We equip small indoor telecom sites whose radio and network equipment runs on 48 V DC with battery back-up. We need a rack-mounted rectifier shelf that turns mains into −48 V, feeds the equipment and keeps the batteries charged; we will buy 2,000 a year.

1. Mains: 230 V AC from a 16 A site breaker, by a three-core cord 9 mm thick.
2. Output: 1,600 W in total at 53.5 V. With any one converter failed or removed, 1,000 W must remain.
3. Four load circuits of up to 12 A and two battery strings of up to 25 A, each switched and protected by itself. Technicians carry no spare fuses.
4. Loads must see no break when mains fails. Batteries must be disconnected before deep discharge.
5. A converter is replaced from the front with the system live, by one hand, without tools and with at most 100 N. Once in, it withstands a 100 N pull. It must not make contact if inserted wrongly.
6. Rack: 19-inch EIA-310, one unit (44.45 mm) high, panel 482.6 mm, holes 465.1 mm across and 31.75 mm apart, 450 mm between posts. Other equipment sits directly above and below.
7. Depth: at most 350 mm behind the front of the posts, cord entry included. The cabinet door leaves 35 mm in front of them.
8. Mass: at most 8 kg complete, so that one person can fit it.
9. Load wires, up to 6 mm², connect at the front and run on to the rear of the cabinet. A 60 N tug on one must do no harm. Mains, batteries and network (RJ45) connect at the rear.
10. Air reaches the front at up to 40 °C and may warm by 20 °C at most. Efficiency is at least 92%.
11. Protection is IP20, with no live mains within a finger's reach.
12. Its state is shown on the front and reported over Ethernet.
13. Target cost is €600 ex works, converters included.

---

**What the brief comes down to**

- Power: 1,600 W in normal service, 1,000 W with one converter missing.
- Heat: a 600 W converter at 92% loses 600/0.92 − 600 = 52 W. With air at 40 °C and a 20 °C rise, that needs 52/(1,135 × 20) = 2.3 l/s.
- Current: both batteries together deliver 50 A.
- Hanging weight: 8 kg is 78 N. About 130 mm behind the ears, it gives 10 N·m.
- Hands: 100 N on a module, 60 N on a load wire.

**1. Three 600 W converters**

Two converters would each have to carry 1,000 W alone, so 2,000 W is installed and the spare is dear. Three of 600 W give 1,800 W, or 1,200 W with one out. I buy them as sealed modules with their own input fuse: at 2,000 shelves a year, developing a converter would not fit the €600.

**2. Sharing out 438 mm of front**

From the left come the controller (112.5 mm), three bays at 55.5 mm pitch, six breakers at 16 mm pitch (panel 97.5 mm), two load terminals one above the other (32 mm) and a cable duct. Fuses would be narrower than breakers, but need spares and don't switch. The duct is 11.8 mm wide, 9.4 mm at the ear screws, which takes eight load wires of about 5 mm staggered.

The terminals' faces lie 12.5 mm behind the ears' front, so the wires can turn before they meet the door. Mains, battery and network sit on a low deck behind the cover, with wires entering from the rear and screws on top.

**3. Air straight through**

Neighbours close the top and bottom, so air goes from front to rear. A common fan tray would take front width, and its failure would stop all three converters. Each module therefore has its own 38 mm fan, rated 18 CFM (8.5 l/s) in free air against the 2.3 l/s needed. Air leaves through 135 square holes of 4.8 mm in the cover's rear wall, 3,110 mm² in all.

**4. A thin case that still holds its roof up**

The case is folded DC01 steel, 1.21 mm thick. Its sheet pieces weigh about 3.4 kg; in 2 mm they would weigh 5.6 kg and take the shelf past 8 kg.

Two dividers tie the floor to the roof. The roof's front edge must then bear up to 22 N of modules, with only 0.54 mm free above them. A flat edge would sag by centimetres and a lip turned down would hit the modules, so the front bar turns up. Its face, 13 mm high with the roof flange, sags about 0.3 mm over 465 mm. The price is that it stands 11.85 mm above the case, in front of the posts.

**5. Ears thicker than the case**

The 10 N·m puts 10,000/31.75/2 = 160 N on a rack screw, and a 100 N pull adds 25 N. From the screw head's edge to the tray the lever is 8.8 mm. On half the ear's height, 1.9 mm steel sees 185 × 8.8/(21.8 × 1.9²/6) = 124 MPa, below DC01's 140 MPa minimum yield. In 1.21 mm it would be about 306 MPa.

**6. Modules that go in one way and stay in**

- Floor guides steer the module's chamfered rear corners. Its card edge enters a funnelled socket: earth first, signals last.
- A stop on the tray enters a notch 20 mm deep in the module's underside. Upside down, the module halts 20 mm short, with its card 11.5 mm from the socket.
- A stainless leaf latch drops its tooth 1.1 mm into the floor. The case backs the tooth, so a pull doesn't load the leaf. At 100 N the seat's edge sees 100/(0.76 × 1.11) = 119 MPa.
- A finger lifts the latch's tab while the hand pulls a waisted grip. A hinged handle would need more parts and room at the door.
- The controller slides in the same way, with a notch 40 mm deep, so a rectifier in its bay also stops short.
- One blank for an empty bay, not in the program yet, is to come in the box with every shelf. It is an empty module case, its rear wall left whole, with the same latch and grip. Its card edge carries the earth contact alone, since the metal case stands 1.5 mm in front of a live socket. It goes in and holds like a rectifier, and a finger meets only the empty case.

**7. Current paths**

Five tinned copper bars, 12 × 2.28 mm, join the rear backplane to the front distribution board. Beside a 4.8 mm hole 16.4 mm² remains, so 50 A gives 3.0 A/mm², and the 60 A rating of both battery breakers 3.7 A/mm². Cables would need ten crimped ends and more room.

The batteries share the output bus through their breakers, a latching relay and a shunt, so there is no changeover when mains fails. The relay keeps its state while the controller is out. Without it, a long mains failure would drain the batteries fully. The controller opens it at 1.8 V a cell, 24 × 1.8 = 43.2 V, and closes it when mains returns. Relay and shunt stand on the backplane by the battery bars. The relay is rated 60 A, like both battery breakers together; the 0.5 mΩ shunt loses 50² × 0.0005 = 1.3 W at 50 A. Mains runs on the backplane's underside over an insulating liner, and its terminal sits under a clear hood.

**8. Processes for 2,000 a year**

| Pieces | Process | What it asks of the shape |
|---|---|---|
| Tray, cover, dividers, bracket | turret punch, brake | formed tapped collars, forms clear of bends |
| Ears, bar, breaker panel, carrier | laser, brake | holes clear of bends |
| Grilles, latches, busbars (6,000 to 10,000) | progressive die | even webs, easy bends |
| Grips, bezel, keys in PC-ABS V0 | injection moulding | walls near 2 mm, draft, no side cores |
| Liner, guard, pin pad | steel-rule die, guard then bent | plain outlines |

A stamped case would need large dies that 2,000 a year cannot repay. Tray, cover and bar are too long for the tumbler, so their long edges are broken 0.25 mm by hand before coating.

**Bought in**

- Rectifier modules, an empty module case with an earth contact for the blank, fans, breakers, display
- Sockets, terminals, RJ45 jack, solder posts, latching relay, shunt
- M16 cord gland, clinch hardware, screws

**Order of assembly**

1. Press studs, nuts and standoffs into the tray and coat it, with threads and earth points masked. Fit liner, edge trim, gland and earth lug.
2. Screw down the soldered backplane, then dividers and bracket.
3. Solder posts and load terminals into the distribution board while both sides are free, and stick on the pin pad. Mount the breakers in their panel, solder the board onto their pins, and fit the group.
4. Screw on the busbars.
5. Close the cover. Fit guard, ears and front bar.
6. Build the controller on its carrier. Fit fan, grille, latch and grip to each rectifier, and latch and grip to the blank.
7. Test earth and insulation, bolt the shelf to the rack, and push in the modules.

**Check against the brief**

The program still lacks a relay trip that works without the controller (4), a front bar within one unit (6) and the blank (11). All three hold up the shelf's release.

1. Mains: met. 1,800/0.92/230 = 8.5 A, and the gland has a 10 mm bore.
2. Output: met by rating, 3 × 11.2 A × 53.5 V = 1,798 W, and 1,198 W with one out.
3. Circuits: met. Four 15 A and two 30 A breakers, all resettable.
4. Mains failure: no break, by the shared bus, is to be tested. Battery disconnection: provided at 43.2 V, by a relay rated 60 A against the batteries' 2 × 25 = 50 A; its opening under load and the warming of its tracks are to be tested. While the controller is out, nothing opens the relay, so disconnection is then **missed**: a voltage trip on the backplane must open it at 43.2 V by itself.
5. Swap: without tools, met; wrong insertion, met. One-handed release with the system live, and the 100 N push and pull, are to be tested.
6. Rack: width met, 447.2 mm over the ear screws. Height met by case and ears at 43.65 mm, **missed** by the front bar at 55.5 mm. The bar covers the lower rack screws of the unit above, so that place needs a unit or blank fixed by its upper holes, with a panel at most 1.9 mm thick and nothing on its lowest 12 mm. Before release the bar must shrink to a flat edge within one unit, with the breaker panel and a screwed-in controller front tying floor to roof on either side of the bays to share its load. The floor hangs from that edge, so whether it sags less than the (44.45 − 43.65)/2 = 0.4 mm free below has to be worked out and tried.
7. Depth: met, 313 mm behind the posts' front over the gland. In front, the toggles reach 28 mm at mid-swing.
8. Mass: met, about 6.5 kg: sheet steel 3.4, modules 2.1, the rest 1.0.
9. Wiring: positions met. The 60 N tug is to be tested; between breaker and bracket it puts 60 × 53/4/(31.7 × 2²/6) = 38 MPa on the distribution board.
10. Air rise and efficiency: to be tested. The sockets stand in front of the two lowest rows of vents.
11. IP20: to be tested with the finger. An empty bay is open until the blank is pushed in. The blank is to come with every shelf, at the extra cost of a case, a card edge, a grip and a latch. The finger test also covers an open bay, since its mains socket stays live.
12. Display and Ethernet: provided, function to be tested.
13. Cost: not costed; the parts and work must be priced against the €600 before release. Bought converters, standard sheet processes, one ear for both sides and snap-on grips serve it.

Two more trade-offs: the rear terminals' screws face up, so they should be wired before a deep unit goes in above. The hand-broken edges add bench work to every shelf.

design.py (build123d, millimetres) builds the pieces and their assembly, and ends with product, the parts list, where each made piece names the folder of its shop programs. Its other words: bodies: what moves as one, the first standing still; joins: how the copies of a body hold; joints: a tree, each at 0 in the pose drawn; after: joints that move first; holds_by: the pair that keeps a setting, or hand, or load; stops: copies that meet at the end of a range; cables: drawn only; order: each copy with the way it comes from, and how far; show: about six seconds of the product at work; stands: false if it is held, hung or bolted down; mounted: what a wall, door or bench holds; comes_out: pulls right out; part_of: the larger machine; limbs: a latch, tab or flap that bends as part of its piece; yearly: how many are made in a year; spec: the ratings, loads, sizes and flows of such a product; tools: tool points with their payload. Part 1 of 2:

FILE: design.py
"""48 V 1U rectifier shelf: a controller, three plug-in rectifiers, six breakers and the load terminals."""
import math

from build123d import *


# Rack face, EIA-310, 1U; y = 0 is the front of the ears
PANEL_W, HEIGHT = 482.6, 43.65
RACK_X, RACK_PITCH, RACK_HOLE = 465.1 / 2, 31.75, 6.6
RACK_Z = (HEIGHT - RACK_PITCH) / 2, (HEIGHT + RACK_PITCH) / 2
MID = HEIGHT / 2

# Sheet steel
T, RELIEF, NECK = 1.21, 2, 1  # 18 gauge; width of a bend relief, and its reach past the bend
CLEAR = {3: 3.6, 4: 4.8}  # clearance holes, coarse: they take up the bends' scatter
COLLAR = 1.2  # height of the tapped M3 collars
CLINCH_HOLE, NUT_HOLE = 4.2, 5.4  # for M3 standoffs and M4 clinch nuts
TOOTHED, SPRUNG, FLAT = {3: 0.4, 4: 0.5}, {3: 0.8, 4: 0.9}, 0.8  # thickness of washers
SINK, SINK_HOLE = 5.6, 3.8  # 90 degree countersinks for M3
EDGE_BREAK, LONG_EDGE = 0.25, 20  # on the long cut edges of pieces too large to tumble

# Tray and cover
TRAY_X, TRAY_D, WALL_D, WALL_H, REAR_LIP = 219, 290, 250, 41, 13  # low terminal deck behind the cover
FLOOR_X = TRAY_X - 2 * T - NECK
APRON_Y, LIP_H = -5, 12  # the floor runs forward under breakers and terminals
COVER_X, COVER_D, ROOF, SKIRT = TRAY_X + T + 0.2, 235, HEIGHT - T, 41  # the skirts leave room for the paint
BACK_X, BACK_H = (-215, 206), 32  # rear wall, folded down from the cover; the cable duct opens on its right
TIE_SLOT, TIE_Z, TIE_X = (5, 2.5), 7.5, (-201, -157, 136, 156, 208)  # for network, alarm, battery and load cables
TRIM, TRIM_X = (88, 3.6, 4.5), 170  # edge trim under these cables
COVER_SCREWS = [(y, MID) for y in (60, 220)]
VENT, VENT_PITCH, VENT_COUNT, VENT_AT = 4.8, 6.05, (27, 5), (-106.4, 11.4)

# Ears and front bar
EAR_T, EAR_D, EAR_SLOT = 1.9, 46, 9
EAR_SCREWS = [(y, MID + z) for y in (16, 36) for z in (-7, 7)]
BAR_TOP, BAR_FOOT, BAR_LEG, BAR_R = 55.5, 29.5, 16, 4
COVER_Y, TOP_SCREW_Y = EAR_D + 0.5, (38, 54)  # the bar's flange is the roof between the ears, flush with the cover behind it

# Bays
PITCH, SEAT, STOP_Y, PLAY = 55.5, -0.5, 185.5, 0.4  # a seated unit's front and rear; side play
BAYS = [PITCH * (k - 1.5) for k in range(3)]
PULLED = 0, 28, 61
LANCE_W, LANCE_H, GUIDE_Y, FLARE = 16, 6, range(34, 167, 33), 7.5  # guides and stops; the controller's guides slant, to steer it
LEAD_IN = 3, 8  # the units' rear corners, across and along
UNIT_KEY, CTRL_KEY = 20, 40  # each stop enters a notch this deep: a rectifier upside down, or in the controller's bay, stops 20 short
DIVIDERS = {-1: BAYS[0] - PITCH / 2, 1: BAYS[2] + PITCH / 2}
DIVIDER_FLANGE, DIVIDER_HOLE, DIVIDER_STUDS = 14, 8.5, (74, 122, 170)
DIVIDER_TAIL, BACK_SCREW_Z = 15, 35.5
CARD_W, CARD_L, CARD_T, CARD_Z = 42, 10, 1.6, T + 12.8  # card edges
CARD_PLAY = 0.15, 0.65  # under and over a card in its slot: a unit can rise to a high socket, but not sink to a low one

# Rectifier, about the middle of its bay, front of the case at y = 0
UNIT_X, UNIT_L, UNIT_TOP = (PITCH - T) / 2 - PLAY, STOP_Y - SEAT, 41.9
LID_SEAMS, LID_GAP = (-24.5, 17.5), 6  # on top: the lid's two seams, and its gap over the fan
FAN_X, FAN_S, FAN_T, FAN_P, FAN_BORE, FAN_HUB = -4.5, 38, 28, 30, 36, 20
FAN_SCREWS = [(FAN_P / 2, FAN_P / 2), (-FAN_P / 2, -FAN_P / 2)]
GRILLE_T, GRILLE_HOLE, GRILLE_PITCH = 0.76, 4.8, 5.8
FACE_H, FACE_Z, SKIN, BEZEL_R, DRAFT = 43, 21.5, 2, 0.6, 1  # all bezels
SHUT_OFF = 3  # draft where the mould's cavity slides onto its core
BEZEL_X, BOW_END, BOW_TOP, WAIST, SCALLOP_R, CHEEK_Y = 27.25, -8, -15, 31, 37.5, -4
MOUTH = 20.75  # half the air opening behind the grip
ARM_X, ARM_T, ARM_W, ARM_L, BARB, BARB_L = 20.95, 1.4, 12, 11, 0.7, 3  # snap arms
BARB_PLAY = 0.2  # room between a barb and its ledge
ARMS = [Location((FAN_X, 0, FACE_Z), (0, turn, 0)) for turn in (0, 180)]

# Latch, about the catching face of its tooth
LATCH_T, LATCH_R, LATCH_W, LATCH_Z = 0.76, 3.1, 7, T + 6
LATCH_KNEE, LATCH_ROOT, LATCH_HOLES, LATCH_END = -17, 25, (29, 37), 41.5
TAB_L, TAB_RISE, TAB_TOP = 8, 45, 15  # the finger tab, and the top of its window
CTRL_TAB_TOP = 17  # the controller's window is higher: there the slanted tab itself rises in it
TOOTH_L, TOOTH_LAND, TOOTH_Z, LATCH_LIFT = 5.5, 2.5, 0.1, 5
SHOULDER = TOOTH_L + 0.3  # the unit backs the tooth, so that a pull passes the leaf by
TOOTH_X = LATCH_W / 2 + LATCH_R + LATCH_T / 2 + 0.5
UNIT_LATCH, CTRL_LATCH = (18.5, 12), (-41.5, 7)
LATCH_SEAT, LATCH_PLAY = (2.5, 8), 0.6

# Controller, about the middle of its card edge
CTRL_X, CTRL_LEFT, CTRL_RIGHT, GRIP_W = -170.5, -53.5, 59, 15
CTRL_END, CTRL_TOP = -5, -12
LCD_AT, WINDOW, LCD = (-17.5, 20.5), (31, 19.5), (35, 23.5, 5.5)
LCD_ROOM = 0.6  # between the display's glass and the bezel
KEYS, KEY = [(52, 26.5), (44, 19), (52, 11.5)], (6.5, 4.5, 5.4)
LAMPS, SOUND_AT, USB_AT = [(7.5 + 7 * k, 19) for k in range(3)], (34.5, 19), (27.5, 7)
USB = 7.7, 3.9, 8.8  # USB mini-B shell; its mouth stands clear of the bowed face, for the plug's overmould
TACT_H, TACT_SQ, TACT_HEAD, TACT_TRAVEL = 7.3, 2.4, 1.9, 0.25
BOSSES, BOSS_D, PILOT = [(-42.5, 33), (-42.5, 21), (30, 33)], 6, 2.3
DISPLAY_X, DISPLAY_Z, DISPLAY_Y, PCB_T = (-37, 56), (3, 40), -0.4, 1.6
DISPLAY_SCREWS = [(-30, 36), (50, 36), (4.5, 9.5), (38, 9.5)]
RIB_T, RIB_TOP, RIB_GAP = 1, 6, 0.1  # the bezel's stop ribs, under the display board's two lower screws
CARRIER_X = -TRAY_X + T + PLAY - CTRL_X, 42
CARRIER_WALL, RIBBON_AT, RIBBON_WINDOW = DISPLAY_Y + 6, (13, 29), (27, 10)
MAIN_X, MAIN_Y, MAIN_HEADER = 36, (70, 184), (RIBBON_AT[0], 76)
MAIN_SCREWS = [(x, y) for x in (-31, 31) for y in (75, 175)]

# Breakers and load terminals
BREAKERS, BREAKER_Z, BUSH_D = [64.5 + 16 * k for k in range(6)], 26.5, 12
BREAKER, BREAKER_FOOT = (15.8, 28, 32), 2  # its feet keep it off the posts' solder joints
PIVOT, TOGGLE_L, THROW = 5, 16, 28
PANEL_X, PANEL_LIP = (56, 153.5), 13
PANEL_SCREW_Z = 7.5  # clear of the bend
LOAD_X, LOAD_PITCH, LOAD_BLOCK = 176.5, 7.5, (32, 18.5, 14.5)
LOAD_Z = [MID - LOAD_BLOCK[1] / 2, MID + LOAD_BLOCK[1] / 2]
POWER_T, DIST_X, DIST_Z = 2, (57, 205), (2.5, 41)  # heavy-copper boards
DIST_Y = APRON_Y + BREAKER[2] + POWER_T
BRACKET_X, BRACKET_FLANGE, BRACKET_SCREWS, BRACKET_STUDS = BACK_X[1] - DIVIDER_HOLE, 14, (12, 32), (42, 110, 178)

# Busbars: positive return, negative load bus, battery 1, battery bus, battery 2
OUTPUT_V, OUTPUT_A = 53.5, 3 * 11.2
BUS_X, BUS_NETS = [x + 8 for x in BREAKERS[1:]], ("POS", "GND", "BAT1", "BAT_BUS", "BAT2")
BUS_W, BUS_T, BUS_Y, BUS_Z, BUS_SLOT, POST = 12, 2.28, 198, 30.5, 7, (10, 10, 7)

PAD = 7.5, 14, 3
TRIP_X, TRIP_Z = BREAKERS[0] + 8, 29.25  # the lead from the breakers' signal contacts

# Backplane
PLANE_Z, PLANE_X, PLANE_Y, DECK_Y, DECK_GAP = 8, (-212, 190), (188, 232), 258, (-122, 64)
PLANE_TOP = PLANE_Z + POWER_T
SOCKET, SOCKET_Y, FUNNEL = (46, 18.5, 10), 187, 1.4
PLANE_SCREWS = [(x, 200) for x in (-200, -141, *[PITCH * k for k in range(-2, 2)], 184)] + [(x, 252) for x in (-186, -128, 184)]
TERMINAL_Y, MAINS_X, MAINS_PITCH, BATTERY_X, BATTERY_PITCH, JACK_X = 248, 92, 9.52, 146, 10.16, -201
RELAY, RELAY_AT, SHUNT, SHUNT_AT = (17, 38, 30), (170.5, 211), (30, 10, 4), (140, 218)  # between battery bus and load bus, clear of the mains tracks
GUARD_POSTS, GUARD_H, GUARD_W, GUARD_T = [(MAINS_X + x, 250) for x in (-20, 20)], 20, 60, 1.5
DECK_POSTS = [(x, TRAY_D - 10) for x, _ in GUARD_POSTS]
EARTH_AT, EARTH_PAD, LUG_L, LUG_T, ENTRY_Z, LINER_T = (24, 247), (70, 241), 18.3, 0.8, 6.5, 0.5
GUARD_TOP, WIRE_NOTCH = PLANE_TOP + GUARD_H + GUARD_T, (241, 247)
GLAND_AT, GLAND_D = (MAINS_X, TRAY_D, PLANE_TOP + ENTRY_Z), 16  # the mains cord's M16 gland

# Solder pins of the power parts: for each pole its holes' diameter and places
POST_POLES = [(1.6, [(x, y) for x in (-3, 0, 3) for y in (-3, 3)])]
BREAKER_POLES = [(2.4, [(0, y)]) for y in (10, -10)] + [(1, [(0, y)]) for y in (-2, -5)]  # line, load, signal contact
LOAD_POLES = [(1.7, [((k - 1.5) * LOAD_PITCH, y) for y in (-2.8, 2.8)]) for k in range(4)]
MAINS_POLES = [(1.7, [((k - 1) * MAINS_PITCH, 0)]) for k in range(3)]
BATTERY_POLES = [(1.9, [((k - 1.5) * BATTERY_PITCH, y) for y in (-2.5, 2.5)]) for k in range(4)]
JACK_LEGS, EARTH_POLES = [(1.6, [(-7.8, 4), (7.8, 4)])], [(2.4, [(0, 0)])]
RELAY_POLES = [(1.9, [(x, y) for x in (-4, 0, 4)]) for y in (-14, 2)] + [(1, [(x, 14)]) for x in (-5, 0, 5)]  # contact, coils
SHUNT_POLES = [(1.9, [(x, y) for y in (-3.5, 0, 3.5)]) for x in (-12, 12)] + [(1, [(x, 0)]) for x in (-8, 8)]  # current, sense
PIN_ROW, SOCKET_PINS = 16, {"PE": -20, "AC_N": -13, "AC_L": -6, "BUS_A": 4, "BUS_B": 6.5, "GND": 12, "POS": 19}
MAINS_ROWS, SHROUD = {"AC_N": 25.5, "AC_L": 33.5}, 6.5  # these tails run on to their own lanes, under a shroud that reaches so far past them
SOCKET_POLES = [(1.9, [(x, PIN_ROW), (x, PIN_ROW - 3.6)]) if x > 10 else (1.4 if x < 0 else 1, [(x, MAINS_ROWS.get(net, PIN_ROW))]) for net, x in SOCKET_PINS.items()]

UP = (Align.CENTER, Align.CENTER, Align.MIN)
DOWN = (Align.CENTER, Align.CENTER, Align.MAX)
CUT = Mode.SUBTRACT
X, Y, Z = Vector(1, 0, 0), Vector(0, 1, 0), Vector(0, 0, 1)


def facing(at, way):
    """A place whose z points along way."""
    return Plane(at, z_dir=way).location


def front(y):
    """The plane at y, as seen from the front."""
    return Plane.XZ.offset(-y)


def block(xs, ys, zs, mode=Mode.ADD):
    with Locations((min(xs), min(ys), min(zs))):
        Box(*(max(v) - min(v) for v in (xs, ys, zs)), align=Align.MIN, mode=mode)


def pierce(places, d, depth=T):
    """Round holes, from each place along its z."""
    with Locations(*places):
        Cylinder(d / 2, depth, align=UP, mode=CUT)


def countersinks(spots):
    """Sunk into the top of the roof."""
    pierce([(x, y, ROOF) for x, y in spots], SINK_HOLE)
    with Locations(*[(x, y, HEIGHT) for x, y in spots]):
        Cone(SINK_HOLE / 2, SINK / 2, (SINK - SINK_HOLE) / 2, align=DOWN, mode=CUT)


def pointed(xs, ys, zs):
    """A block whose rear corners are cut off, to lead it between the guides."""
    (x0, x1), (y0, y1), (across, along) = xs, ys, LEAD_IN
    with BuildPart() as body:
        with BuildSketch(Plane.XY.offset(zs[0])):
            Polygon((x0, y0), (x1, y0), (x1, y1 - along), (x1 - across, y1), (x0 + across, y1), (x0, y1 - along), align=None)
        extrude(amount=zs[1] - zs[0])
    return body.part


def collars(places):
    """Tapped M3 collars, each place on the sheet's outer face."""
    with Locations(*places):
        Cylinder((3 + T) / 2, T + COLLAR, align=UP)
    pierce(places, 3, T + COLLAR)


def fold(start, end, inward, rise, height, t=T, r=None):
    """A flange with its bend and reliefs; start and end lie on its outer corner."""
    r, start, end = r or t, Vector(start), Vector(end)
    along, reach = inward.cross(rise), r + t + NECK
    heel = Plane(min(start, end, key=along.dot), inward, along)
    length = (end - start).length
    with Locations(heel.location * Pos(reach, 0, -RELIEF)):
        Box(reach + 20, t, length + 2 * RELIEF, align=(Align.MAX, Align.MIN, Align.MIN), mode=CUT)
    with BuildPart(mode=Mode.PRIVATE) as flange:
        with BuildSketch(heel) as section:
            Polygon((0, 0), (reach, 0), (reach, t), (t, t), (t, height), (0, height), align=None)
            fillet(section.vertices().sort_by_distance((t, t))[0], r)
            fillet(section.vertices().sort_by_distance((0, 0))[0], r + t)
        extrude(amount=length)
    add(flange.part)


def break_edges(piece, size):
    """Chamfers the long cut edges, which hands meet; they are brushed at the bench before coating."""
    if size:
        bends = piece.faces().filter_by(GeomType.CYLINDER).edges()
        chamfer([edge for edge in piece.edges() if edge.length > LONG_EDGE and edge not in bends], size)


# Places on the tray
LANCES = [((BAYS[1] + side * PITCH / 2, y), 90) for side in (-1, 1) for y in GUIDE_Y]
LANCES += [((CTRL_X + CARRIER_X[1] + PLAY + (T + LANCE_W * math.sin(math.radians(FLARE))) / 2, y), 90 + FLARE) for y in GUIDE_Y]
LANCES += [((x, STOP_Y - key + T / 2), 0) for x, key in [(CTRL_X, CTRL_KEY), *[(x, UNIT_KEY) for x in BAYS]]]
LATCH_SEATS = [(x + at[0] + TOOTH_X, SEAT + at[1] - LATCH_PLAY + LATCH_SEAT[1] / 2) for x, at in [(CTRL_X, CTRL_LATCH), *[(x, UNIT_LATCH) for x in BAYS]]]
HANGERS = {side: x + side * DIVIDER_HOLE for side, x in DIVIDERS.items()}
STUDS = [(x, y) for x in HANGERS.values() for y in DIVIDER_STUDS] + [(BRACKET_X, y) for y in BRACKET_STUDS]
TOP_SCREWS = [[(x, y) for x in HANGERS.values()] for y in TOP_SCREW_Y]
VENTS = [(VENT_AT[0] + i * VENT_PITCH, VENT_AT[1] + j * VENT_PITCH) for j in range(VENT_COUNT[1]) for i in range(VENT_COUNT[0])]


def on_sides(x, spots, way):
    """Places on both side walls; way 1 looks outward, -1 inward."""
    return [facing((side * x, y, z), X * side * way) for side in (-1, 1) for y, z in spots]


def make_tray(edge_break=EDGE_BREAK):
    with BuildPart() as tray:
        block((-FLOOR_X, FLOOR_X), (0, TRAY_D), (0, T))
        block((PANEL_X[0] + RELIEF, FLOOR_X), (APRON_Y, 0), (0, T))
        fold((PANEL_X[0] + RELIEF, APRON_Y, 0), (PANEL_X[1] - RELIEF, APRON_Y, 0), Y, Z, LIP_H)
        fold((-FLOOR_X, TRAY_D, 0), (FLOOR_X, TRAY_D, 0), -Y, Z, REAR_LIP)
        block((MAINS_X - GUARD_W / 2, MAINS_X + GUARD_W / 2), (TRAY_D - T, TRAY_D), (REAR_LIP, GUARD_TOP))  # carries the gland and closes the guard
        with BuildSketch(front(TRAY_D)):
            with Locations(GLAND_AT[::2]):
                Circle(GLAND_D / 2 + 0.1)
            with Locations(*[(x, TIE_Z) for x in TIE_X]):
                Rectangle(*TIE_SLOT)
        extrude(amount=T, mode=CUT)
        for side in (-1, 1):
            fold((side * TRAY_X, 0, 0), (side * TRAY_X, WALL_D, 0), -X * side, Z, WALL_H)
        break_edges(tray, edge_break)
        pierce(on_sides(TRAY_X, EAR_SCREWS, -1), NUT_HOLE)
        collars(on_sides(TRAY_X, COVER_SCREWS, -1) + [facing((x, APRON_Y, PANEL_SCREW_Z), Y) for x in BREAKERS])
        pierce(PLANE_SCREWS + GUARD_POSTS + DECK_POSTS, CLINCH_HOLE)
        pierce(STUDS, 3)
        pierce([EARTH_AT], 4)
        with Locations(*LATCH_SEATS):
            Box(*LATCH_SEAT, T, align=UP, mode=CUT)
        with Locations(*[Location(at, turn) for at, turn in LANCES]):
            Box(LANCE_W, LANCE_H, T, align=(Align.CENTER, Align.MIN, Align.MIN), mode=CUT)
            Box(LANCE_W, T, LANCE_H + T / 2, align=UP)
    return tray.part


def make_cover(edge_break=EDGE_BREAK):
    wall = COVER_D - T, COVER_D
    with BuildPart() as vent:
        block((-VENT / 2, VENT / 2), wall, (-VENT / 2, VENT / 2))
        if edge_break:  # its outer rim is broken too
            with BuildSketch(front(COVER_D)):
                Rectangle(VENT + 2 * edge_break, VENT + 2 * edge_break)
            extrude(amount=edge_break, taper=45)
    with BuildPart() as cover:
        block((BACK_X[0] - RELIEF, COVER_X), (COVER_Y, COVER_D), (ROOF, HEIGHT))
        block((BACK_X[1] + RELIEF, COVER_X), (COVER_D, WALL_D), (ROOF, HEIGHT))
        fold((BACK_X[0], COVER_D, HEIGHT), (BACK_X[1], COVER_D, HEIGHT), -Y, -Z, BACK_H)
        for xs in ((DECK_GAP[0] + 2, DECK_GAP[1] - 2), (PLANE_X[1] + 2, BACK_X[1])):  # beside the backplane the wall comes down to the floor
            block(xs, wall, (HEIGHT - SKIRT, HEIGHT - BACK_H))
        for side, end in ((-1, COVER_D - 2 * T - NECK - RELIEF), (1, WALL_D)):
            fold((side * COVER_X, COVER_Y, HEIGHT), (side * COVER_X, end, HEIGHT), -X * side, -Z, SKIRT)
        break_edges(cover, edge_break)
        pierce(on_sides(COVER_X, COVER_SCREWS, -1) + [facing((x, COVER_D, BACK_SCREW_Z), -Y) for x in HANGERS.values()], CLEAR[3])
        countersinks(TOP_SCREWS[1])
        with Locations(*[(x, 0, z) for x, z in VENTS]):
            add(vent.part, mode=CUT)
    return cover.part


def make_ear():
    """The right ear, about the middle of its heel; turned over, it is the left one."""
    with BuildPart() as ear:
        with BuildSketch(front(EAR_T)) as face:
            Rectangle(PANEL_W / 2 - TRAY_X, HEIGHT, align=(Align.MIN, Align.CENTER))
            fillet(face.vertices().group_by(Axis.X)[-1], 2)
            with Locations(*[(RACK_X - TRAY_X, z - MID) for z in RACK_Z]):
                SlotOverall(EAR_SLOT, RACK_HOLE, mode=CUT)
        extrude(amount=EAR_T)
        fold((0, 0, -MID), (0, 0, MID), X, Y, EAR_D, EAR_T)
        pierce([facing((0, y, z - MID), X) for y, z in EAR_SCREWS], CLEAR[4], EAR_T)
    return ear.part


def make_front_bar(edge_break=EDGE_BREAK):
    span, flange = PANEL_W / 2 - BAR_LEG, TRAY_X - 0.5
    with BuildPart() as bar:
        with BuildSketch(front(0)) as face:
            with Locations((0, BAR_FOOT)):
                Rectangle(PANEL_W, BAR_TOP - BAR_FOOT, align=(Align.CENTER, Align.MIN))
            fillet(face.vertices().group_by(Axis.Y)[-1], BAR_R)
            fillet(face.vertices().group_by(Axis.Y)[0], 1)
            with Locations((-RACK_X, RACK_Z[1]), (RACK_X, RACK_Z[1])):
                Circle(RACK_HOLE / 2, mode=CUT)
            with Locations((0, ROOF + 2 * T + NECK)):
                Rectangle(2 * span, HEIGHT, align=(Align.CENTER, Align.MAX), mode=CUT)
        extrude(amount=T)
        fold((-flange, -T, ROOF), (flange, -T, ROOF), Z, Y, EAR_D + T)
        break_edges(bar, edge_break)
        countersinks(TOP_SCREWS[0])
    return bar.part

def make_divider(side):
    """A bay's outer wall, about its web; it hangs the floor from the front bar and the cover"""
    face, back, hole = -side * T / 2, COVER_D - T, side * DIVIDER_HOLE
    with BuildPart() as divider:
        block((-T / 2, T / 2), (0, STOP_Y), (T, ROOF))
        block((-T / 2, T / 2), (STOP_Y, back), (DIVIDER_TAIL, ROOF))
        fold((face, DIVIDER_STUDS[0] - 8, T), (face, DIVIDER_STUDS[-1] + 8, T), Z, X * side, DIVIDER_FLANGE)
        fold((face, TOP_SCREW_Y[0] - 7, ROOF), (face, TOP_SCREW_Y[1] + 7, ROOF), -Z, X * side, DIVIDER_FLANGE)
        fold((face, back, DIVIDER_TAIL), (face, back, ROOF - RELIEF), -Y, X * side, DIVIDER_FLANGE)
        pierce([(hole, y, T) for y in DIVIDER_STUDS], CLEAR[3])
        collars([*[facing((hole, y, ROOF), -Z) for y in TOP_SCREW_Y], facing((hole, back, BACK_SCREW_Z), -Y)])
    return divider.part


def make_left_divider():
    return make_divider(-1)


def make_right_divider():
    return make_divider(1)


def make_breaker_panel():
    face = APRON_Y - T
    with BuildPart() as panel:
        block(PANEL_X, (face, APRON_Y), (0, FACE_H))
        for z, inward in ((0, Z), (FACE_H, -Z)):
            fold((PANEL_X[0], APRON_Y, z), (PANEL_X[1], APRON_Y, z), inward, -Y, PANEL_LIP)
        pierce([facing((x, face, BREAKER_Z), Y) for x in BREAKERS], BUSH_D + 0.2)
        pierce([facing((x, face, PANEL_SCREW_Z), Y) for x in BREAKERS], CLEAR[3])
    return panel.part

def make_bracket():
    """Backs the distribution board beside the load terminals; its web walls the cable duct off from the busbars"""
    face, end, top, reach = DIVIDER_HOLE, COVER_D - T - 1.5, WALL_H, 2 * T + NECK
    with BuildPart() as bracket:
        block((face - T, face), (DIST_Y + reach, end), (T + reach, top))
        fold((face, DIST_Y + reach + RELIEF, T), (face, end, T), Z, -X, BRACKET_FLANGE)
        fold((face, DIST_Y, T + reach + RELIEF), (face, DIST_Y, top), Y, -X, BRACKET_FLANGE)
        pierce([(0, y, T) for y in BRACKET_STUDS], CLEAR[3])
        collars([facing((0, DIST_Y, z), Y) for z in BRACKET_SCREWS])
    return bracket.part


def make_busbar():
    """From a post on the backplane to a post on the distribution board"""
    half, y, z = BUS_W / 2, DIST_Y + POST[2], PLANE_TOP + POST[2]
    with BuildPart() as bar:
        block((-half, half), (y, BUS_Y + half), (z, z + BUS_T))
        fold((-half, y, z), (half, y, z), Y, Z, BUS_Z + half - z, BUS_T)
        pierce([facing((0, y, BUS_Z), Y)], CLEAR[4], BUS_T)
        with BuildSketch(Plane.XY.offset(z)):
            with Locations((0, BUS_Y)):
                SlotOverall(BUS_SLOT, CLEAR[4], rotation=90)  # takes up the scatter between the two boards
        extrude(amount=BUS_T, mode=CUT)
    return bar.part


def make_carrier():
    """The controller's sled"""
    left, right = CARRIER_X
    edge, tail = CTRL_LATCH[0] + TOOTH_X + 2, UNIT_L - LEAD_IN[1] - NECK
    wall, rim = (CARRIER_WALL - T, CARRIER_WALL), left + T - PLAY
    with BuildPart() as carrier:
        block((edge, right - 2 * T - NECK), (wall[0], tail), (T, 2 * T))
        block((rim, edge), (CTRL_LATCH[1] + SHOULDER, tail), (T, 2 * T))
        add(pointed((rim, right), (tail, UNIT_L), (T, 2 * T)))
        block((-LANCE_W / 2 - 2, LANCE_W / 2 + 2), (UNIT_L - CTRL_KEY, UNIT_L), (T, 2 * T), CUT)
        fold((left, CTRL_LATCH[1] + LATCH_END + 8, T), (left, tail - RELIEF, T), X, Z, 8)
        fold((right, 14, T), (right, tail - RELIEF, T), -X, Z, UNIT_TOP - T)
        fold((edge, wall[0], T), (right - 2 * T - NECK, wall[0], T), Y, Z, UNIT_TOP - T)
        block((left + PLAY, edge), wall, (latch_stop(CTRL_LATCH, wall[0]), UNIT_TOP))
        block((edge, DISPLAY_X[1]), wall, (5, UNIT_TOP))
        with BuildSketch(front(CARRIER_WALL)):
            with Locations(RIBBON_AT):
                RectangleRounded(*RIBBON_WINDOW, 2)
            with Locations(*BOSSES):
                Circle(CLEAR[3] / 2)
            with Locations(*DISPLAY_SCREWS):
                Circle(CLINCH_HOLE / 2)
        extrude(amount=T, mode=CUT)
        pierce([(x, y, T) for x, y in MAIN_SCREWS + latch_holes(CTRL_LATCH)], CLINCH_HOLE)
    return carrier.part


def latch_holes(at):
    return [(at[0], at[1] + y) for y in LATCH_HOLES]


def latch_stop(at, y):
    """The height of the edge at that y which ends a latch's lift."""
    return LATCH_Z + LATCH_T + (at[1] + LATCH_ROOT - y) * math.tan(math.radians(LATCH_LIFT))


def make_latch():
    """A leaf spring: its tooth rides up the floor's edge and drops into its seat; a fingertip pushed under the slanted tab lifts it"""
    top, heel = LATCH_Z + LATCH_T, TOOTH_X + LATCH_T / 2
    knee = Axis((0, LATCH_KNEE, top + LATCH_R), -X)
    with BuildPart() as latch:
        with BuildSketch(Plane.XY.offset(LATCH_Z)) as leaf:
            with Locations((0, LATCH_KNEE)):
                Rectangle(LATCH_W, LATCH_END - LATCH_KNEE, align=(Align.CENTER, Align.MIN))
            fillet(leaf.vertices().group_by(Axis.Y)[-1], 1.5)
            with Locations(*latch_holes((0, 0))):
                Circle(CLEAR[3] / 2, mode=CUT)
        extrude(amount=LATCH_T)
        end = latch.faces().sort_by(Axis.Y)[0]
        revolve(end, knee, TAB_RISE)
        extrude(end.rotate(knee, TAB_RISE), TAB_L)
        fillet(latch.edges().filter_by(lambda edge: edge.length < 1).sort_by(Axis.Y)[:2], 2.5)
        fold((heel, 0, top), (heel, TOOTH_L, top), -X, -Z, top - TOOTH_Z, LATCH_T, LATCH_R)
        with BuildSketch(Plane.YZ.offset(heel)):
            Polygon((TOOTH_LAND, TOOTH_Z), (TOOTH_L, TOOTH_Z), (TOOTH_L, TOOTH_Z + (TOOTH_L - TOOTH_LAND) * math.tan(math.radians(28))), align=None)
        extrude(amount=-LATCH_T, mode=CUT)
    return latch.part


def make_grille():
    spots = [((i - 2.5) * GRILLE_PITCH, (j - 2.5) * GRILLE_PITCH) for i in range(6) for j in range(6)]
    with BuildPart() as grille:
        with BuildSketch():
            RectangleRounded(FAN_S, FAN_S, 3)
            with Locations(*[p for p in spots if math.hypot(*p) < FAN_BORE / 2]):
                RectangleRounded(GRILLE_HOLE, GRILLE_HOLE, 0.8, mode=CUT)
            with Locations(*FAN_SCREWS):
                Circle(CLEAR[3] / 2, mode=CUT)
        extrude(amount=GRILLE_T)
    return grille.part


def bowed(xs, end, top, inset=0):
    """A drafted body from y = 0 forward to a face that bows from end to top; inset gives the room inside it."""
    sag = end - top
    radius = (FACE_Z ** 2 + sag ** 2) / (2 * sag)
    with BuildPart() as body:
        with BuildSketch(front(0)):
            with Locations((sum(xs) / 2, FACE_Z)):
                Rectangle(xs[1] - xs[0], FACE_H - 2 * inset)
        extrude(amount=1 - top, taper=DRAFT)
        with Locations(Location((0, top + radius, FACE_Z), (0, 90, 0))):
            Cylinder(radius - inset, 200, rotation=(0, 0, 180), mode=Mode.INTERSECT)
        fillet(body.edges().filter_by(lambda edge: edge.center().Y < -1), BEZEL_R)
    return body.part


def latch_window(at, top, depth, draft):
    """The opening for a latch's tab"""
    with BuildPart() as window:
        with BuildSketch(front(0)):
            with Locations((at[0], top)):
                Rectangle(LATCH_W + 1, top - LATCH_Z + 0.6, align=(Align.CENTER, Align.MAX))
        extrude(amount=depth, taper=-draft)
    return window.part


def rectifier_room():
    with BuildPart() as room:
        add(bowed((FAN_X - MOUTH, FAN_X + MOUTH), BOW_END, BOW_TOP, SKIN))
        with BuildSketch(front(0)):
            with Locations((FAN_X + MOUTH + SKIN, FACE_Z)):
                Rectangle(BEZEL_X - FAN_X - MOUTH - 2 * SKIN, FACE_H - 2 * SKIN, align=(Align.MIN, Align.CENTER))
        extrude(amount=-CHEEK_Y - SKIN, taper=DRAFT)
    return room.part


def arm_side(y):
    """Half the width of a snap arm, and of the way to its barb, at that y."""
    return ARM_W / 2 - y * math.tan(math.radians(SHUT_OFF))


def rectifier_openings():
    """The scallops for fingers and air on both sides of the grip, the ways to the barbs, and the latch's window."""
    lean, shut, mouth = math.tan(math.radians(DRAFT)), math.tan(math.radians(SHUT_OFF)), CHEEK_Y - 1
    with BuildPart() as way:  # as wide as the arm; in the wall it steps out, to meet the latch's window
        with BuildSketch(Plane.YZ):
            side = [(mouth, arm_side(mouth) + 1), (0, arm_side(0) + 1), (0, arm_side(0)), (ARM_L, arm_side(ARM_L))]
            Polygon(*[(y, -z) for y, z in side], *side[::-1], align=None)
        extrude(amount=BEZEL_X)
        with BuildSketch(Plane.XY):
            tip = ARM_X - ARM_L * lean
            Polygon((ARM_X - mouth * lean, mouth), (tip, ARM_L), (tip - 3, ARM_L), (tip - 3 - (ARM_L - mouth) * shut, mouth), align=None)
        extrude(amount=ARM_W, both=True, mode=Mode.INTERSECT)
    with BuildPart() as openings:
        with BuildSketch(front(CHEEK_Y)):
            with Locations(*[(FAN_X + side * (WAIST / 2 + SCALLOP_R), FACE_Z) for side in (-1, 1)]):
                Circle(SCALLOP_R)
            with Locations((0, FACE_Z)):
                Rectangle(2 * BEZEL_X + 4, FACE_H - 2 * SKIN + 0.4, mode=Mode.INTERSECT)
        extrude(amount=CHEEK_Y - BOW_TOP + 1, taper=-SHUT_OFF)
        with Locations(*ARMS):
            add(way.part)
        add(latch_window(UNIT_LATCH, TAB_TOP, -mouth, SHUT_OFF))
    return openings.part


def make_rectifier_grip():
    with BuildPart() as arm:
        with BuildSketch(Plane.XY):
            tip = ARM_L + BARB_L
            Polygon((ARM_X - 1, 0), (ARM_X + ARM_T, 0), (ARM_X + ARM_T - 0.25, tip), (ARM_X - 0.1, tip), (ARM_X - 0.2 - BARB, ARM_L + 0.5), (ARM_X - 0.2 - BARB, ARM_L), (ARM_X - 1, ARM_L - 1), align=None)
        extrude(amount=ARM_W / 2, both=True)
        with BuildSketch(Plane.YZ):
            Polygon((0, -arm_side(0)), (tip, -arm_side(tip)), (tip, arm_side(tip)), (0, arm_side(0)), align=None)
        extrude(amount=BEZEL_X, mode=Mode.INTERSECT)
    with BuildPart() as bezel:
        add(bowed((-BEZEL_X, BEZEL_X), BOW_END, BOW_TOP))
        add(rectifier_room(), mode=CUT)
        with Locations(*ARMS):
            add(arm.part)
        add(rectifier_openings(), mode=CUT)
    return bezel.part


def controller_room():
    with BuildPart() as room:
        add(bowed((CTRL_LEFT + SKIN, CTRL_LEFT + GRIP_W - SKIN), BOW_END, BOW_TOP, SKIN))
        step = Plane((CTRL_LEFT + GRIP_W - SKIN, CTRL_END, 0), z_dir=-X.rotate(Axis.Z, -SHUT_OFF))
        split(bisect_by=step)  # the step behind the grip crosses the latch's window
        add(bowed((CTRL_LEFT + SKIN, CTRL_RIGHT - SKIN), CTRL_END, CTRL_TOP, SKIN))
        with BuildSketch(front(DISPLAY_FACE - LCD[2] - LCD_ROOM)):  # a recess clears the display's lower edge
            with Locations(LCD_AT):
                Rectangle(LCD[0] + 2 * LCD_ROOM, LCD[1] / 2 + LCD_ROOM, align=(Align.CENTER, Align.MAX))
        extrude(amount=-LCD[2], taper=-DRAFT)
    return room.part


def controller_openings():
    with BuildPart() as openings:
        with BuildSketch(front(CTRL_END + 1)):
            with Locations(LCD_AT):
                RectangleRounded(*WINDOW, 0.8)
            with Locations(*KEYS):
                SlotOverall(KEY[0] + 0.5, KEY[1] + 0.5)
            with Locations(*LAMPS):
                Circle(1.65)
            with Locations(SOUND_AT):
                Circle(1)
            with Locations(USB_AT):
                RectangleRounded(USB[0] + 0.8, USB[1] + 0.8, 1)
        extrude(amount=CTRL_END - CTRL_TOP + 2, taper=-DRAFT)
        add(latch_window(CTRL_LATCH, CTRL_TAB_TOP, 1 - BOW_TOP, DRAFT))
    return openings.part


def make_controller_bezel():
    with BuildPart() as bosses:
        with BuildSketch(front(CARRIER_WALL - T)):
            with Locations(*BOSSES):
                Circle(BOSS_D / 2)
                Circle(PILOT / 2 + 0.05, mode=CUT)
        extrude(amount=CARRIER_WALL - BOW_TOP, taper=-DRAFT / 2)
        with BuildSketch(front(DISPLAY_FACE - RIB_GAP)):  # ribs pass a push on the face to the board's standoffs, past the glass
            with Locations(*[(x, RIB_TOP) for x, _ in DISPLAY_SCREWS[2:]]):
                Rectangle(RIB_T, RIB_TOP, align=(Align.CENTER, Align.MAX))
        extrude(amount=-CTRL_TOP, taper=-DRAFT / 2)
        with BuildPart(mode=Mode.INTERSECT):
            add(controller_room())
            block((CTRL_LEFT, CTRL_RIGHT), (0, CARRIER_WALL), (0, FACE_H))
    with BuildPart() as bezel:
        add(bowed((CTRL_LEFT, CTRL_LEFT + GRIP_W), BOW_END, BOW_TOP))  # raised grip
        add(bowed((CTRL_LEFT, CTRL_RIGHT), CTRL_END, CTRL_TOP))
        add(controller_room(), mode=CUT)
        add(bosses.part)
        add(controller_openings(), mode=CUT)
    return bezel.part


def make_key():
    with BuildPart() as key:
        with BuildSketch():
            SlotOverall(*KEY[:2])
        extrude(amount=KEY[2], taper=DRAFT)
        fillet(key.edges().group_by(Axis.Z)[-1], 0.6)
        with BuildSketch():
            with Locations((0, KEY[1] / 2)):
                RectangleRounded(3, 2.2, 0.5)  # a lip that keeps it behind the bezel
        extrude(amount=1, taper=DRAFT)
        Box(TACT_SQ - 0.04, TACT_SQ - 0.04, TACT_HEAD, align=UP, mode=CUT)  # grips the switch's square head
    return key.part


def plate(outline, holes, t, corner=1):
    """A flat piece with rounded corners and (x, y, d) holes."""
    with BuildPart() as piece:
        with BuildSketch() as face:
            Polygon(*outline, align=None)
            fillet(face.vertices(), corner)
            for size in {d for _, _, d in holes}:
                with Locations(*[(x, y) for x, y, d in holes if d == size]):
                    Circle(size / 2, mode=CUT)
        extrude(amount=t)
    return piece.part


def corners(xs, ys):
    return [(xs[0], ys[0]), (xs[1], ys[0]), (xs[1], ys[1]), (xs[0], ys[1])]


def pin_holes(poles, *places):
    return [(x + u, y + v, d) for x, y in places for d, spots in poles for u, v in spots]


def make_backplane():
    (x0, x1), (y0, y1), (a, b) = PLANE_X, PLANE_Y, DECK_GAP
    outline = [(x0, y0), (x1, y0), (x1, DECK_Y), (b, DECK_Y), (b, y1), (a, y1), (a, DECK_Y), (x0, DECK_Y)]
    pins = pin_holes(SOCKET_POLES, *[(x, SOCKET_Y) for x in BAYS]) + pin_holes(POST_POLES, *[(x, BUS_Y) for x in BUS_X])
    pins += pin_holes(MAINS_POLES, (MAINS_X, TERMINAL_Y)) + pin_holes(BATTERY_POLES, (BATTERY_X, TERMINAL_Y)) + pin_holes(JACK_LEGS, (JACK_X, TERMINAL_Y))
    pins += pin_holes(RELAY_POLES, RELAY_AT) + pin_holes(SHUNT_POLES, SHUNT_AT)
    return plate(outline, [(*p, 3.2) for p in PLANE_SCREWS + GUARD_POSTS] + pins + pin_holes(EARTH_POLES, EARTH_PAD), POWER_T)


def make_distribution_board():
    pins = pin_holes(BREAKER_POLES, *[(x, BREAKER_Z) for x in BREAKERS]) + pin_holes(POST_POLES, *[(x, BUS_Z) for x in BUS_X])
    pins += pin_holes(LOAD_POLES, *[(LOAD_X, z) for z in LOAD_Z])
    return plate(corners(DIST_X, DIST_Z), [(BRACKET_X, z, 3.2) for z in BRACKET_SCREWS] + pins, POWER_T)


def make_controller_board():
    (y0, y1), half, tip = MAIN_Y, CARD_W / 2, UNIT_L + CARD_L
    outline = [(-MAIN_X, y0), (MAIN_X, y0), (MAIN_X, y1), (half, y1), (half, tip), (-half, tip), (-half, y1), (-MAIN_X, y1)]
    return plate(outline, [(*p, 3.2) for p in MAIN_SCREWS], CARD_T)


def make_display_board():
    return plate(corners(DISPLAY_X, DISPLAY_Z), [(*p, 3.2) for p in DISPLAY_SCREWS] + [(*BOSSES[2], BOSS_D + 1)], PCB_T)


def make_liner():
    """Adhesive film on the floor under the mains tracks"""
    x0, x1, x2, y0, y1 = DIVIDERS[-1] + 6, MAINS_X - 16, MAINS_X + 16, PLANE_Y[0] + 5, PLANE_Y[1] + 3
    outline = [(x0, y0), (x2, y0), (x2, DECK_Y), (x1, DECK_Y), (x1, y1), (x0, y1)]
    return plate(outline, [(x, y, 6) for x, y in PLANE_SCREWS if x0 < x < x2], LINER_T, 2)


def make_pin_pad():
    """Adhesive rubber over the last post's pins, which no breaker hides from a screwdriver at the load terminals"""
    return plate(corners((0.2, 0.2 + PAD[0]), (-PAD[1] / 2, PAD[1] / 2)), [], PAD[2])


def make_terminal_guard():
    """A hood over the mains terminal and the cord's cores, from the rear wall to the gland's tab"""
    half, ys, foot = GUARD_W / 2, (COVER_D + 3, TRAY_D - T - 1.2), T + 0.5  # it lifts off past the rear screw's head
    with BuildPart() as guard:
        block((-half, half), ys, (GUARD_TOP - GUARD_T, GUARD_TOP))
        for side in (-1, 1):
            fold((side * half, ys[0], GUARD_TOP), (side * half, ys[1], GUARD_TOP), -X * side, -Z, GUARD_TOP - foot, GUARD_T)
        block((0, half), (ys[0], DECK_Y + 0.5), (0, PLANE_TOP + 0.5), CUT)  # steps over the backplane
        block((-half, 0), WIRE_NOTCH, (0, 6), CUT)  # for the earth wire
        pierce([(x - MAINS_X, y, GUARD_TOP - GUARD_T) for x, y in GUARD_POSTS + DECK_POSTS], CLEAR[3], GUARD_T)
    return guard.part


# Bought units; their contacts, springs and fine pins are left out

def solder_pins(poles, z=0, length=POWER_T + 1):
    for d, spots in poles:
        with Locations(*[(x, y, z) for x, y in spots]):
            Cylinder(d / 2 - 0.1, length, align=DOWN)

def make_rectifier():
    """The sealed converter's case, with its fan pocket and air way, and seats for grip and latch; its inside is left empty"""
    half, nose, (x, y) = FAN_S / 2 + 0.2, GRILLE_T + FAN_T, UNIT_LATCH
    with BuildPart() as case:
        add(pointed((-UNIT_X, UNIT_X), (0, UNIT_L), (T, UNIT_TOP)))
        for seam in LID_SEAMS:
            block((seam - 0.25, seam + 0.25), (0, UNIT_L), (UNIT_TOP - 0.4, UNIT_TOP), CUT)
        block((FAN_X - half, FAN_X + half), (0, LID_GAP), (FACE_Z, UNIT_TOP), CUT)
        block((FAN_X - half, FAN_X + half), (0, nose), (FACE_Z - half, FACE_Z + half), CUT)
        pierce([facing((FAN_X, nose, FACE_Z), Y)], FAN_BORE, 32)
        add(pointed((1.2 - UNIT_X, UNIT_X - 1.2), (nose + 32, UNIT_L - 1), (T + 1, UNIT_TOP - 1)), mode=CUT)
        for wall, mode in ((1, Mode.ADD), (0, CUT)):  # the key notch
            block((-LANCE_W / 2 - 2 - wall, LANCE_W / 2 + 2 + wall), (UNIT_L - UNIT_KEY - wall, UNIT_L), (T, T + LANCE_H + wall), mode)
        with BuildSketch(front(UNIT_L)):
            with Locations((0, 31)):
                with GridLocations(5.7, 6, 8, 3):
                    Rectangle(5, 5)
        extrude(amount=1, mode=CUT)
        pierce([facing((FAN_X + u, nose, FACE_Z + v), Y) for u, v in FAN_SCREWS], 3, 8)
        for side in (-1, 1):
            for inner, ys in ((ARM_X - 0.25, (0, ARM_L)), (ARM_X - 1.1, (ARM_L - BARB_PLAY, ARM_L + BARB_L + 1))):
                block((FAN_X + side * inner, FAN_X + side * (ARM_X + 2.5)), ys, (FACE_Z - ARM_W / 2 - 0.2, FACE_Z + ARM_W / 2 + 0.2), CUT)
        channel = x - LATCH_W / 2 - PLAY, x + LATCH_W / 2 + PLAY
        block(channel, (0, y + LATCH_END + 1), (0, LATCH_Z + LATCH_T), CUT)
        block(channel, (0, y + LATCH_ROOT), (0, latch_stop(UNIT_LATCH, 0)), CUT)
        block((x, UNIT_X), (0, y + SHOULDER), (0, latch_stop(UNIT_LATCH, 0)), CUT)
        pierce([(*p, LATCH_Z + LATCH_T) for p in latch_holes(UNIT_LATCH)], 3, 7)
    return case.part


def make_card_edge():
    with BuildPart() as card:
        block((-CARD_W / 2, CARD_W / 2), (UNIT_L, UNIT_L + CARD_L), (CARD_Z - CARD_T / 2, CARD_Z + CARD_T / 2))
        chamfer(card.edges().group_by(Axis.Y)[-1], 0.5)
    return card.part

def make_socket(poles=()):
    """Right-angle card-edge socket with a funnel, about the foot of its face"""
    slot, height = (CARD_W + 0.6, CARD_T + sum(CARD_PLAY)), CARD_Z + (CARD_PLAY[1] - CARD_PLAY[0]) / 2 - PLANE_TOP
    with BuildPart() as socket:
        Box(*SOCKET, align=(Align.CENTER, Align.MIN, Align.MIN))
        for y, grow in ((0, 2 * FUNNEL), (FUNNEL, 0)):
            with BuildSketch(front(y)):
                with Locations((0, height)):
                    Rectangle(slot[0] + grow, slot[1] + grow)
        loft(mode=CUT)
        with Locations((0, 0, height)):
            Box(slot[0], CARD_L, slot[1], align=(Align.CENTER, Align.MIN, Align.CENTER), mode=CUT)
        if poles:
            block((SOCKET_PINS["AC_N"] - SHROUD, SOCKET_PINS["AC_L"] + SHROUD), (SOCKET[1], MAINS_ROWS["AC_L"] + SHROUD), (0, height + 2))
            solder_pins(poles)
    return socket.part


def make_fan_frame():
    """Outlet face on z = 0"""
    with BuildPart() as frame:
        with BuildSketch():
            RectangleRounded(FAN_S, FAN_S, 3)
            Circle(FAN_BORE / 2, mode=CUT)
            with GridLocations(FAN_P, FAN_P, 2, 2):
                Circle(CLEAR[3] / 2, mode=CUT)
        extrude(amount=FAN_T)
        with BuildSketch():
            Circle(FAN_HUB / 2)
            Rectangle(FAN_BORE + 1, 2)
            Rectangle(2, FAN_BORE + 1)
        extrude(amount=4)
    return frame.part


def make_fan_rotor():  # flat blades
    with BuildPart() as rotor:
        with Locations((0, 0, FAN_T / 2 + 3)):
            with PolarLocations(FAN_HUB / 2 + 3, 5):
                Box(12, 18, 1, rotation=(50, 0, 0))
        Cylinder(FAN_BORE / 2 - 0.5, FAN_T, align=UP, mode=Mode.INTERSECT)
        with Locations((0, 0, 4.3)):
            Cylinder(FAN_HUB / 2, FAN_T - 5.5, align=UP)
    return rotor.part


def make_breaker():
    """Seats behind the panel on z = 0."""
    with BuildPart() as breaker:
        Box(*BREAKER, align=DOWN)
        with Locations((0, 0, -BREAKER[2])):
            Box(BREAKER[0], BREAKER[1] - 3, BREAKER_FOOT, align=UP, mode=CUT)
        Cylinder(BUSH_D / 2, PIVOT + 1, align=UP)
        with Locations((0, 0, PIVOT)):
            Box(5.8, 8.4, 8.4, mode=CUT)
            Cylinder(0.65, 8.2, rotation=(0, 90, 0), mode=CUT)
        solder_pins(BREAKER_POLES, BREAKER_FOOT - BREAKER[2], BREAKER_FOOT + POWER_T + 1)
    return breaker.part


def make_toggle():
    with BuildPart() as toggle:
        with BuildSketch(Plane.YZ):
            with Locations((0, TOGGLE_L / 2)):
                SlotOverall(TOGGLE_L, 3.6, rotation=90)
        extrude(amount=2.8, both=True)
        Cylinder(4, 5.6, rotation=(0, 90, 0))
        Cylinder(0.6, 8, rotation=(0, 90, 0))
    return toggle.part


def make_load_terminal():
    """Four spring clamps, each with a wire entry under a tool slot."""
    with BuildPart() as terminal:
        Box(*LOAD_BLOCK, align=UP)
        chamfer(terminal.edges().filter_by(Axis.X).group_by(Axis.Z)[-1], 0.6)
        with BuildSketch(Plane.XY.offset(LOAD_BLOCK[2])):
            with GridLocations(LOAD_PITCH, 0, 4, 1):
                with Locations((0, -3)):
                    SlotOverall(6, 5, rotation=90)
                with Locations((0, 4)):
                    RectangleRounded(3.8, 3, 0.6)
        extrude(amount=-11, mode=CUT)
        solder_pins(LOAD_POLES)
    return terminal.part


def make_screw_terminal(poles, pitch):
    """Finger-safe clamps: wires from the rear, screws from above"""
    with BuildPart() as terminal:
        Box(len(poles) * pitch, 18, 19, align=UP)
        solder_pins(poles)
        with GridLocations(pitch, 0, len(poles), 1):
            pierce([(0, 0, 15)], 6, 4)
            with Locations((0, 5, ENTRY_Z)):
                Box(5.5, 10, 6, mode=CUT)
    return terminal.part


def make_jack():
    """RJ45 jack, 11.9 x 6.8 with latch slots of 6.3 and 4.06, latch up; its face on y = 0"""
    with BuildPart() as jack:
        block((-8, 8), (-21, 0), (0, 13.5))
        block((-5.95, 5.95), (-8.8, 0), (2, 8.8), CUT)
        block((-3.15, 3.15), (-11, 0), (2, 10.4), CUT)
        block((-2.03, 2.03), (-2.4, 0), (10.4, 12.1), CUT)
        block((-3.15, 3.15), (-11, -2.4), (10.4, 12.1), CUT)
    return jack.part


def make_post():
    """Solder terminal with an M4 thread"""
    with BuildPart() as post:
        Box(*POST, align=UP)
        pierce([(0, 0)], 4, POST[2])
        solder_pins(POST_POLES)
    return post.part


def make_block(size, poles):
    """The relay or the shunt, as a plain block on its solder pins"""
    with BuildPart() as body:
        Box(*size, align=UP)
        solder_pins(poles)
    return body.part


def make_display():
    with BuildPart() as display:
        Box(*LCD, align=UP)
    return display.part


def make_lamp():
    with BuildPart() as lamp:
        Cylinder(2, 5.5, align=UP)  # spacer
        Cylinder(1.5, 10.4, align=UP)
        fillet(lamp.edges().group_by(Axis.Z)[-1], 1.3)
    return lamp.part


def make_usb():
    with BuildPart() as usb:
        with BuildSketch():
            Trapezoid(USB[0], USB[1], 80, rotation=180)
        extrude(amount=USB[2])
        offset(amount=-0.4, openings=usb.faces().sort_by(Axis.Z)[-1])
        with Locations((0, 0.3)):
            Box(4.6, 1.2, USB[2] - 1, align=UP)
    return usb.part


def make_switch():
    with BuildPart() as switch:
        Box(6, 6, 3.5, align=UP)
        pierce([(0, 0, 2.2)], 3.7, 2)
    return switch.part


def make_plunger():
    with BuildPart() as plunger:
        with Locations((0, 0, 2.2 + TACT_TRAVEL)):
            Cylinder(1.75, TACT_H - TACT_HEAD - 2.2 - TACT_TRAVEL, align=UP)
        with Locations((0, 0, TACT_H)):
            Box(TACT_SQ, TACT_SQ, TACT_HEAD, align=DOWN)
    return plunger.part


def make_screw(d, length, head, high, key=0):
    """A pan head with a cross recess, or a button head with a hexagon socket of size key."""
    with BuildPart() as screw:
        Cylinder(head / 2, high, align=UP)
        fillet(screw.edges().group_by(Axis.Z)[-1], high * (0.8 if key else 0.55))
        Cylinder(d / 2, length, align=DOWN)
        with BuildSketch(Plane.XY.offset(high)):
            if key:
                RegularPolygon(key / 2, 6, major_radius=False)
            else:
                Rectangle(0.9 * d, 0.25 * d)
                Rectangle(0.25 * d, 0.9 * d)
        extrude(amount=-0.6 * high, mode=CUT)
    return screw.part


def make_flat_screw():
    """M3 x 5 with an undercut countersunk head for thin sheet"""
    with BuildPart() as screw:
        Cone(SINK_HOLE / 2, SINK / 2, (SINK - SINK_HOLE) / 2, align=DOWN)
        Cylinder(1.5, 5, align=DOWN)
        for turn in (0, 90):
            Box(2.7, 0.75, 1.4, rotation=(0, 0, turn), align=DOWN, mode=CUT)
    return screw.part


def make_ring_nut():
    """Two slots in its face take a tubular key no wider than the nut."""
    with BuildPart() as nut:
        add(make_ring(15, BUSH_D, 2.5))
        with Locations((0, 0, 2.5)):
            Box(16, 1.6, 1, align=DOWN, mode=CUT)
    return nut.part


def make_trim():
    """Grips the sheet's edge, which lies on z = 0"""
    with BuildPart() as trim:
        with Locations((0, 0, 1.2)):
            Box(*TRIM, align=DOWN)
        fillet(trim.edges().filter_by(Axis.X).group_by(Axis.Z)[-1], 1.5)
        Box(TRIM[0], T, TRIM[2], align=DOWN, mode=CUT)
    return trim.part


def make_ring(outer, bore, high):
    """Studs, standoffs and washers, without their teeth, splits and knurls"""
    with BuildPart() as ring:
        Cylinder(outer / 2, high, align=UP)
        if bore:
            pierce([(0, 0)], bore, high)
    return ring.part


def make_nut(d, flats, high, stud=0):
    """A nut, or a long one with a stud under it: a male-female standoff."""
    with BuildPart() as nut:
        with BuildSketch():
            RegularPolygon(flats / 2, 6, major_radius=False)
        extrude(amount=high)
        pierce([facing((0, 0, high), -Z)], d, min(high, 6))
        if stud:
            Cylinder(d / 2, stud, align=DOWN)
    return nut.part


def make_clinch_nut():
    with BuildPart() as nut:
        Cylinder(7.9 / 2, 2, align=UP)
        Cylinder(NUT_HOLE / 2, 0.9, align=DOWN)
        Cylinder(2, 6, mode=CUT)
    return nut.part


def make_gland():
    """Seals and grips the mains cord"""
    with BuildPart() as gland:
        add(make_nut(10, 19, 3.5))
        Cylinder(GLAND_D / 2, 8, align=DOWN)
        Cylinder(7.6, 5.5, align=UP)
        with Locations((0, 0, 5.5)):
            Cylinder(10.6, 19.5, align=UP)
        chamfer(gland.edges().group_by(Axis.Z)[-1], 3)
        Cylinder(5, 60, mode=CUT)
    return gland.part


def make_lug():
    """A crimp ring terminal to its catalogue's sizes, ring and sleeve as one"""
    with BuildPart() as lug:
        Cylinder(8.5 / 2, LUG_T, align=UP)
        block((0, 9), (-2, 2), (0, LUG_T))
        with Locations(facing((LUG_L, 0, 2), X)):
            Cylinder(4.9 / 2, 10.5, align=DOWN)
        pierce([(0, 0)], 4.3, LUG_T)
    return lug.part


def upright(x, y, z):
    """A place on an upright face that looks forward."""
    return Location((x, y, z), (90, 0, 0))


UNITS = [Pos(x, SEAT - out, 0) for x, out in zip(BAYS, PULLED)]
CTRL = Pos(CTRL_X, SEAT, 0)
LATCHES = [*[unit * Pos(*UNIT_LATCH) for unit in UNITS], CTRL * Pos(*CTRL_LATCH)]
DISPLAY_FACE = DISPLAY_Y - PCB_T
TILTS = [THROW] * 4 + [-THROW] * 2

if __name__ == "__main__":
    ear, busbar, latch, key, post = make_ear(), make_busbar(), make_latch(), make_key(), make_post()
    rectifier, card, bezel, grille = make_rectifier(), make_card_edge(), make_rectifier_grip(), make_grille()
    frame, rotor, socket, terminal = make_fan_frame(), make_fan_rotor(), make_socket(SOCKET_POLES), make_load_terminal()
    breaker, toggle, ring_nut = make_breaker(), make_toggle(), make_ring_nut()
    lamp, switch, plunger = make_lamp(), make_switch(), make_plunger()
    m3x5, m3x6, m3x35 = (make_screw(3, length, 5.6, 2.4) for length in (5, 6, 35))
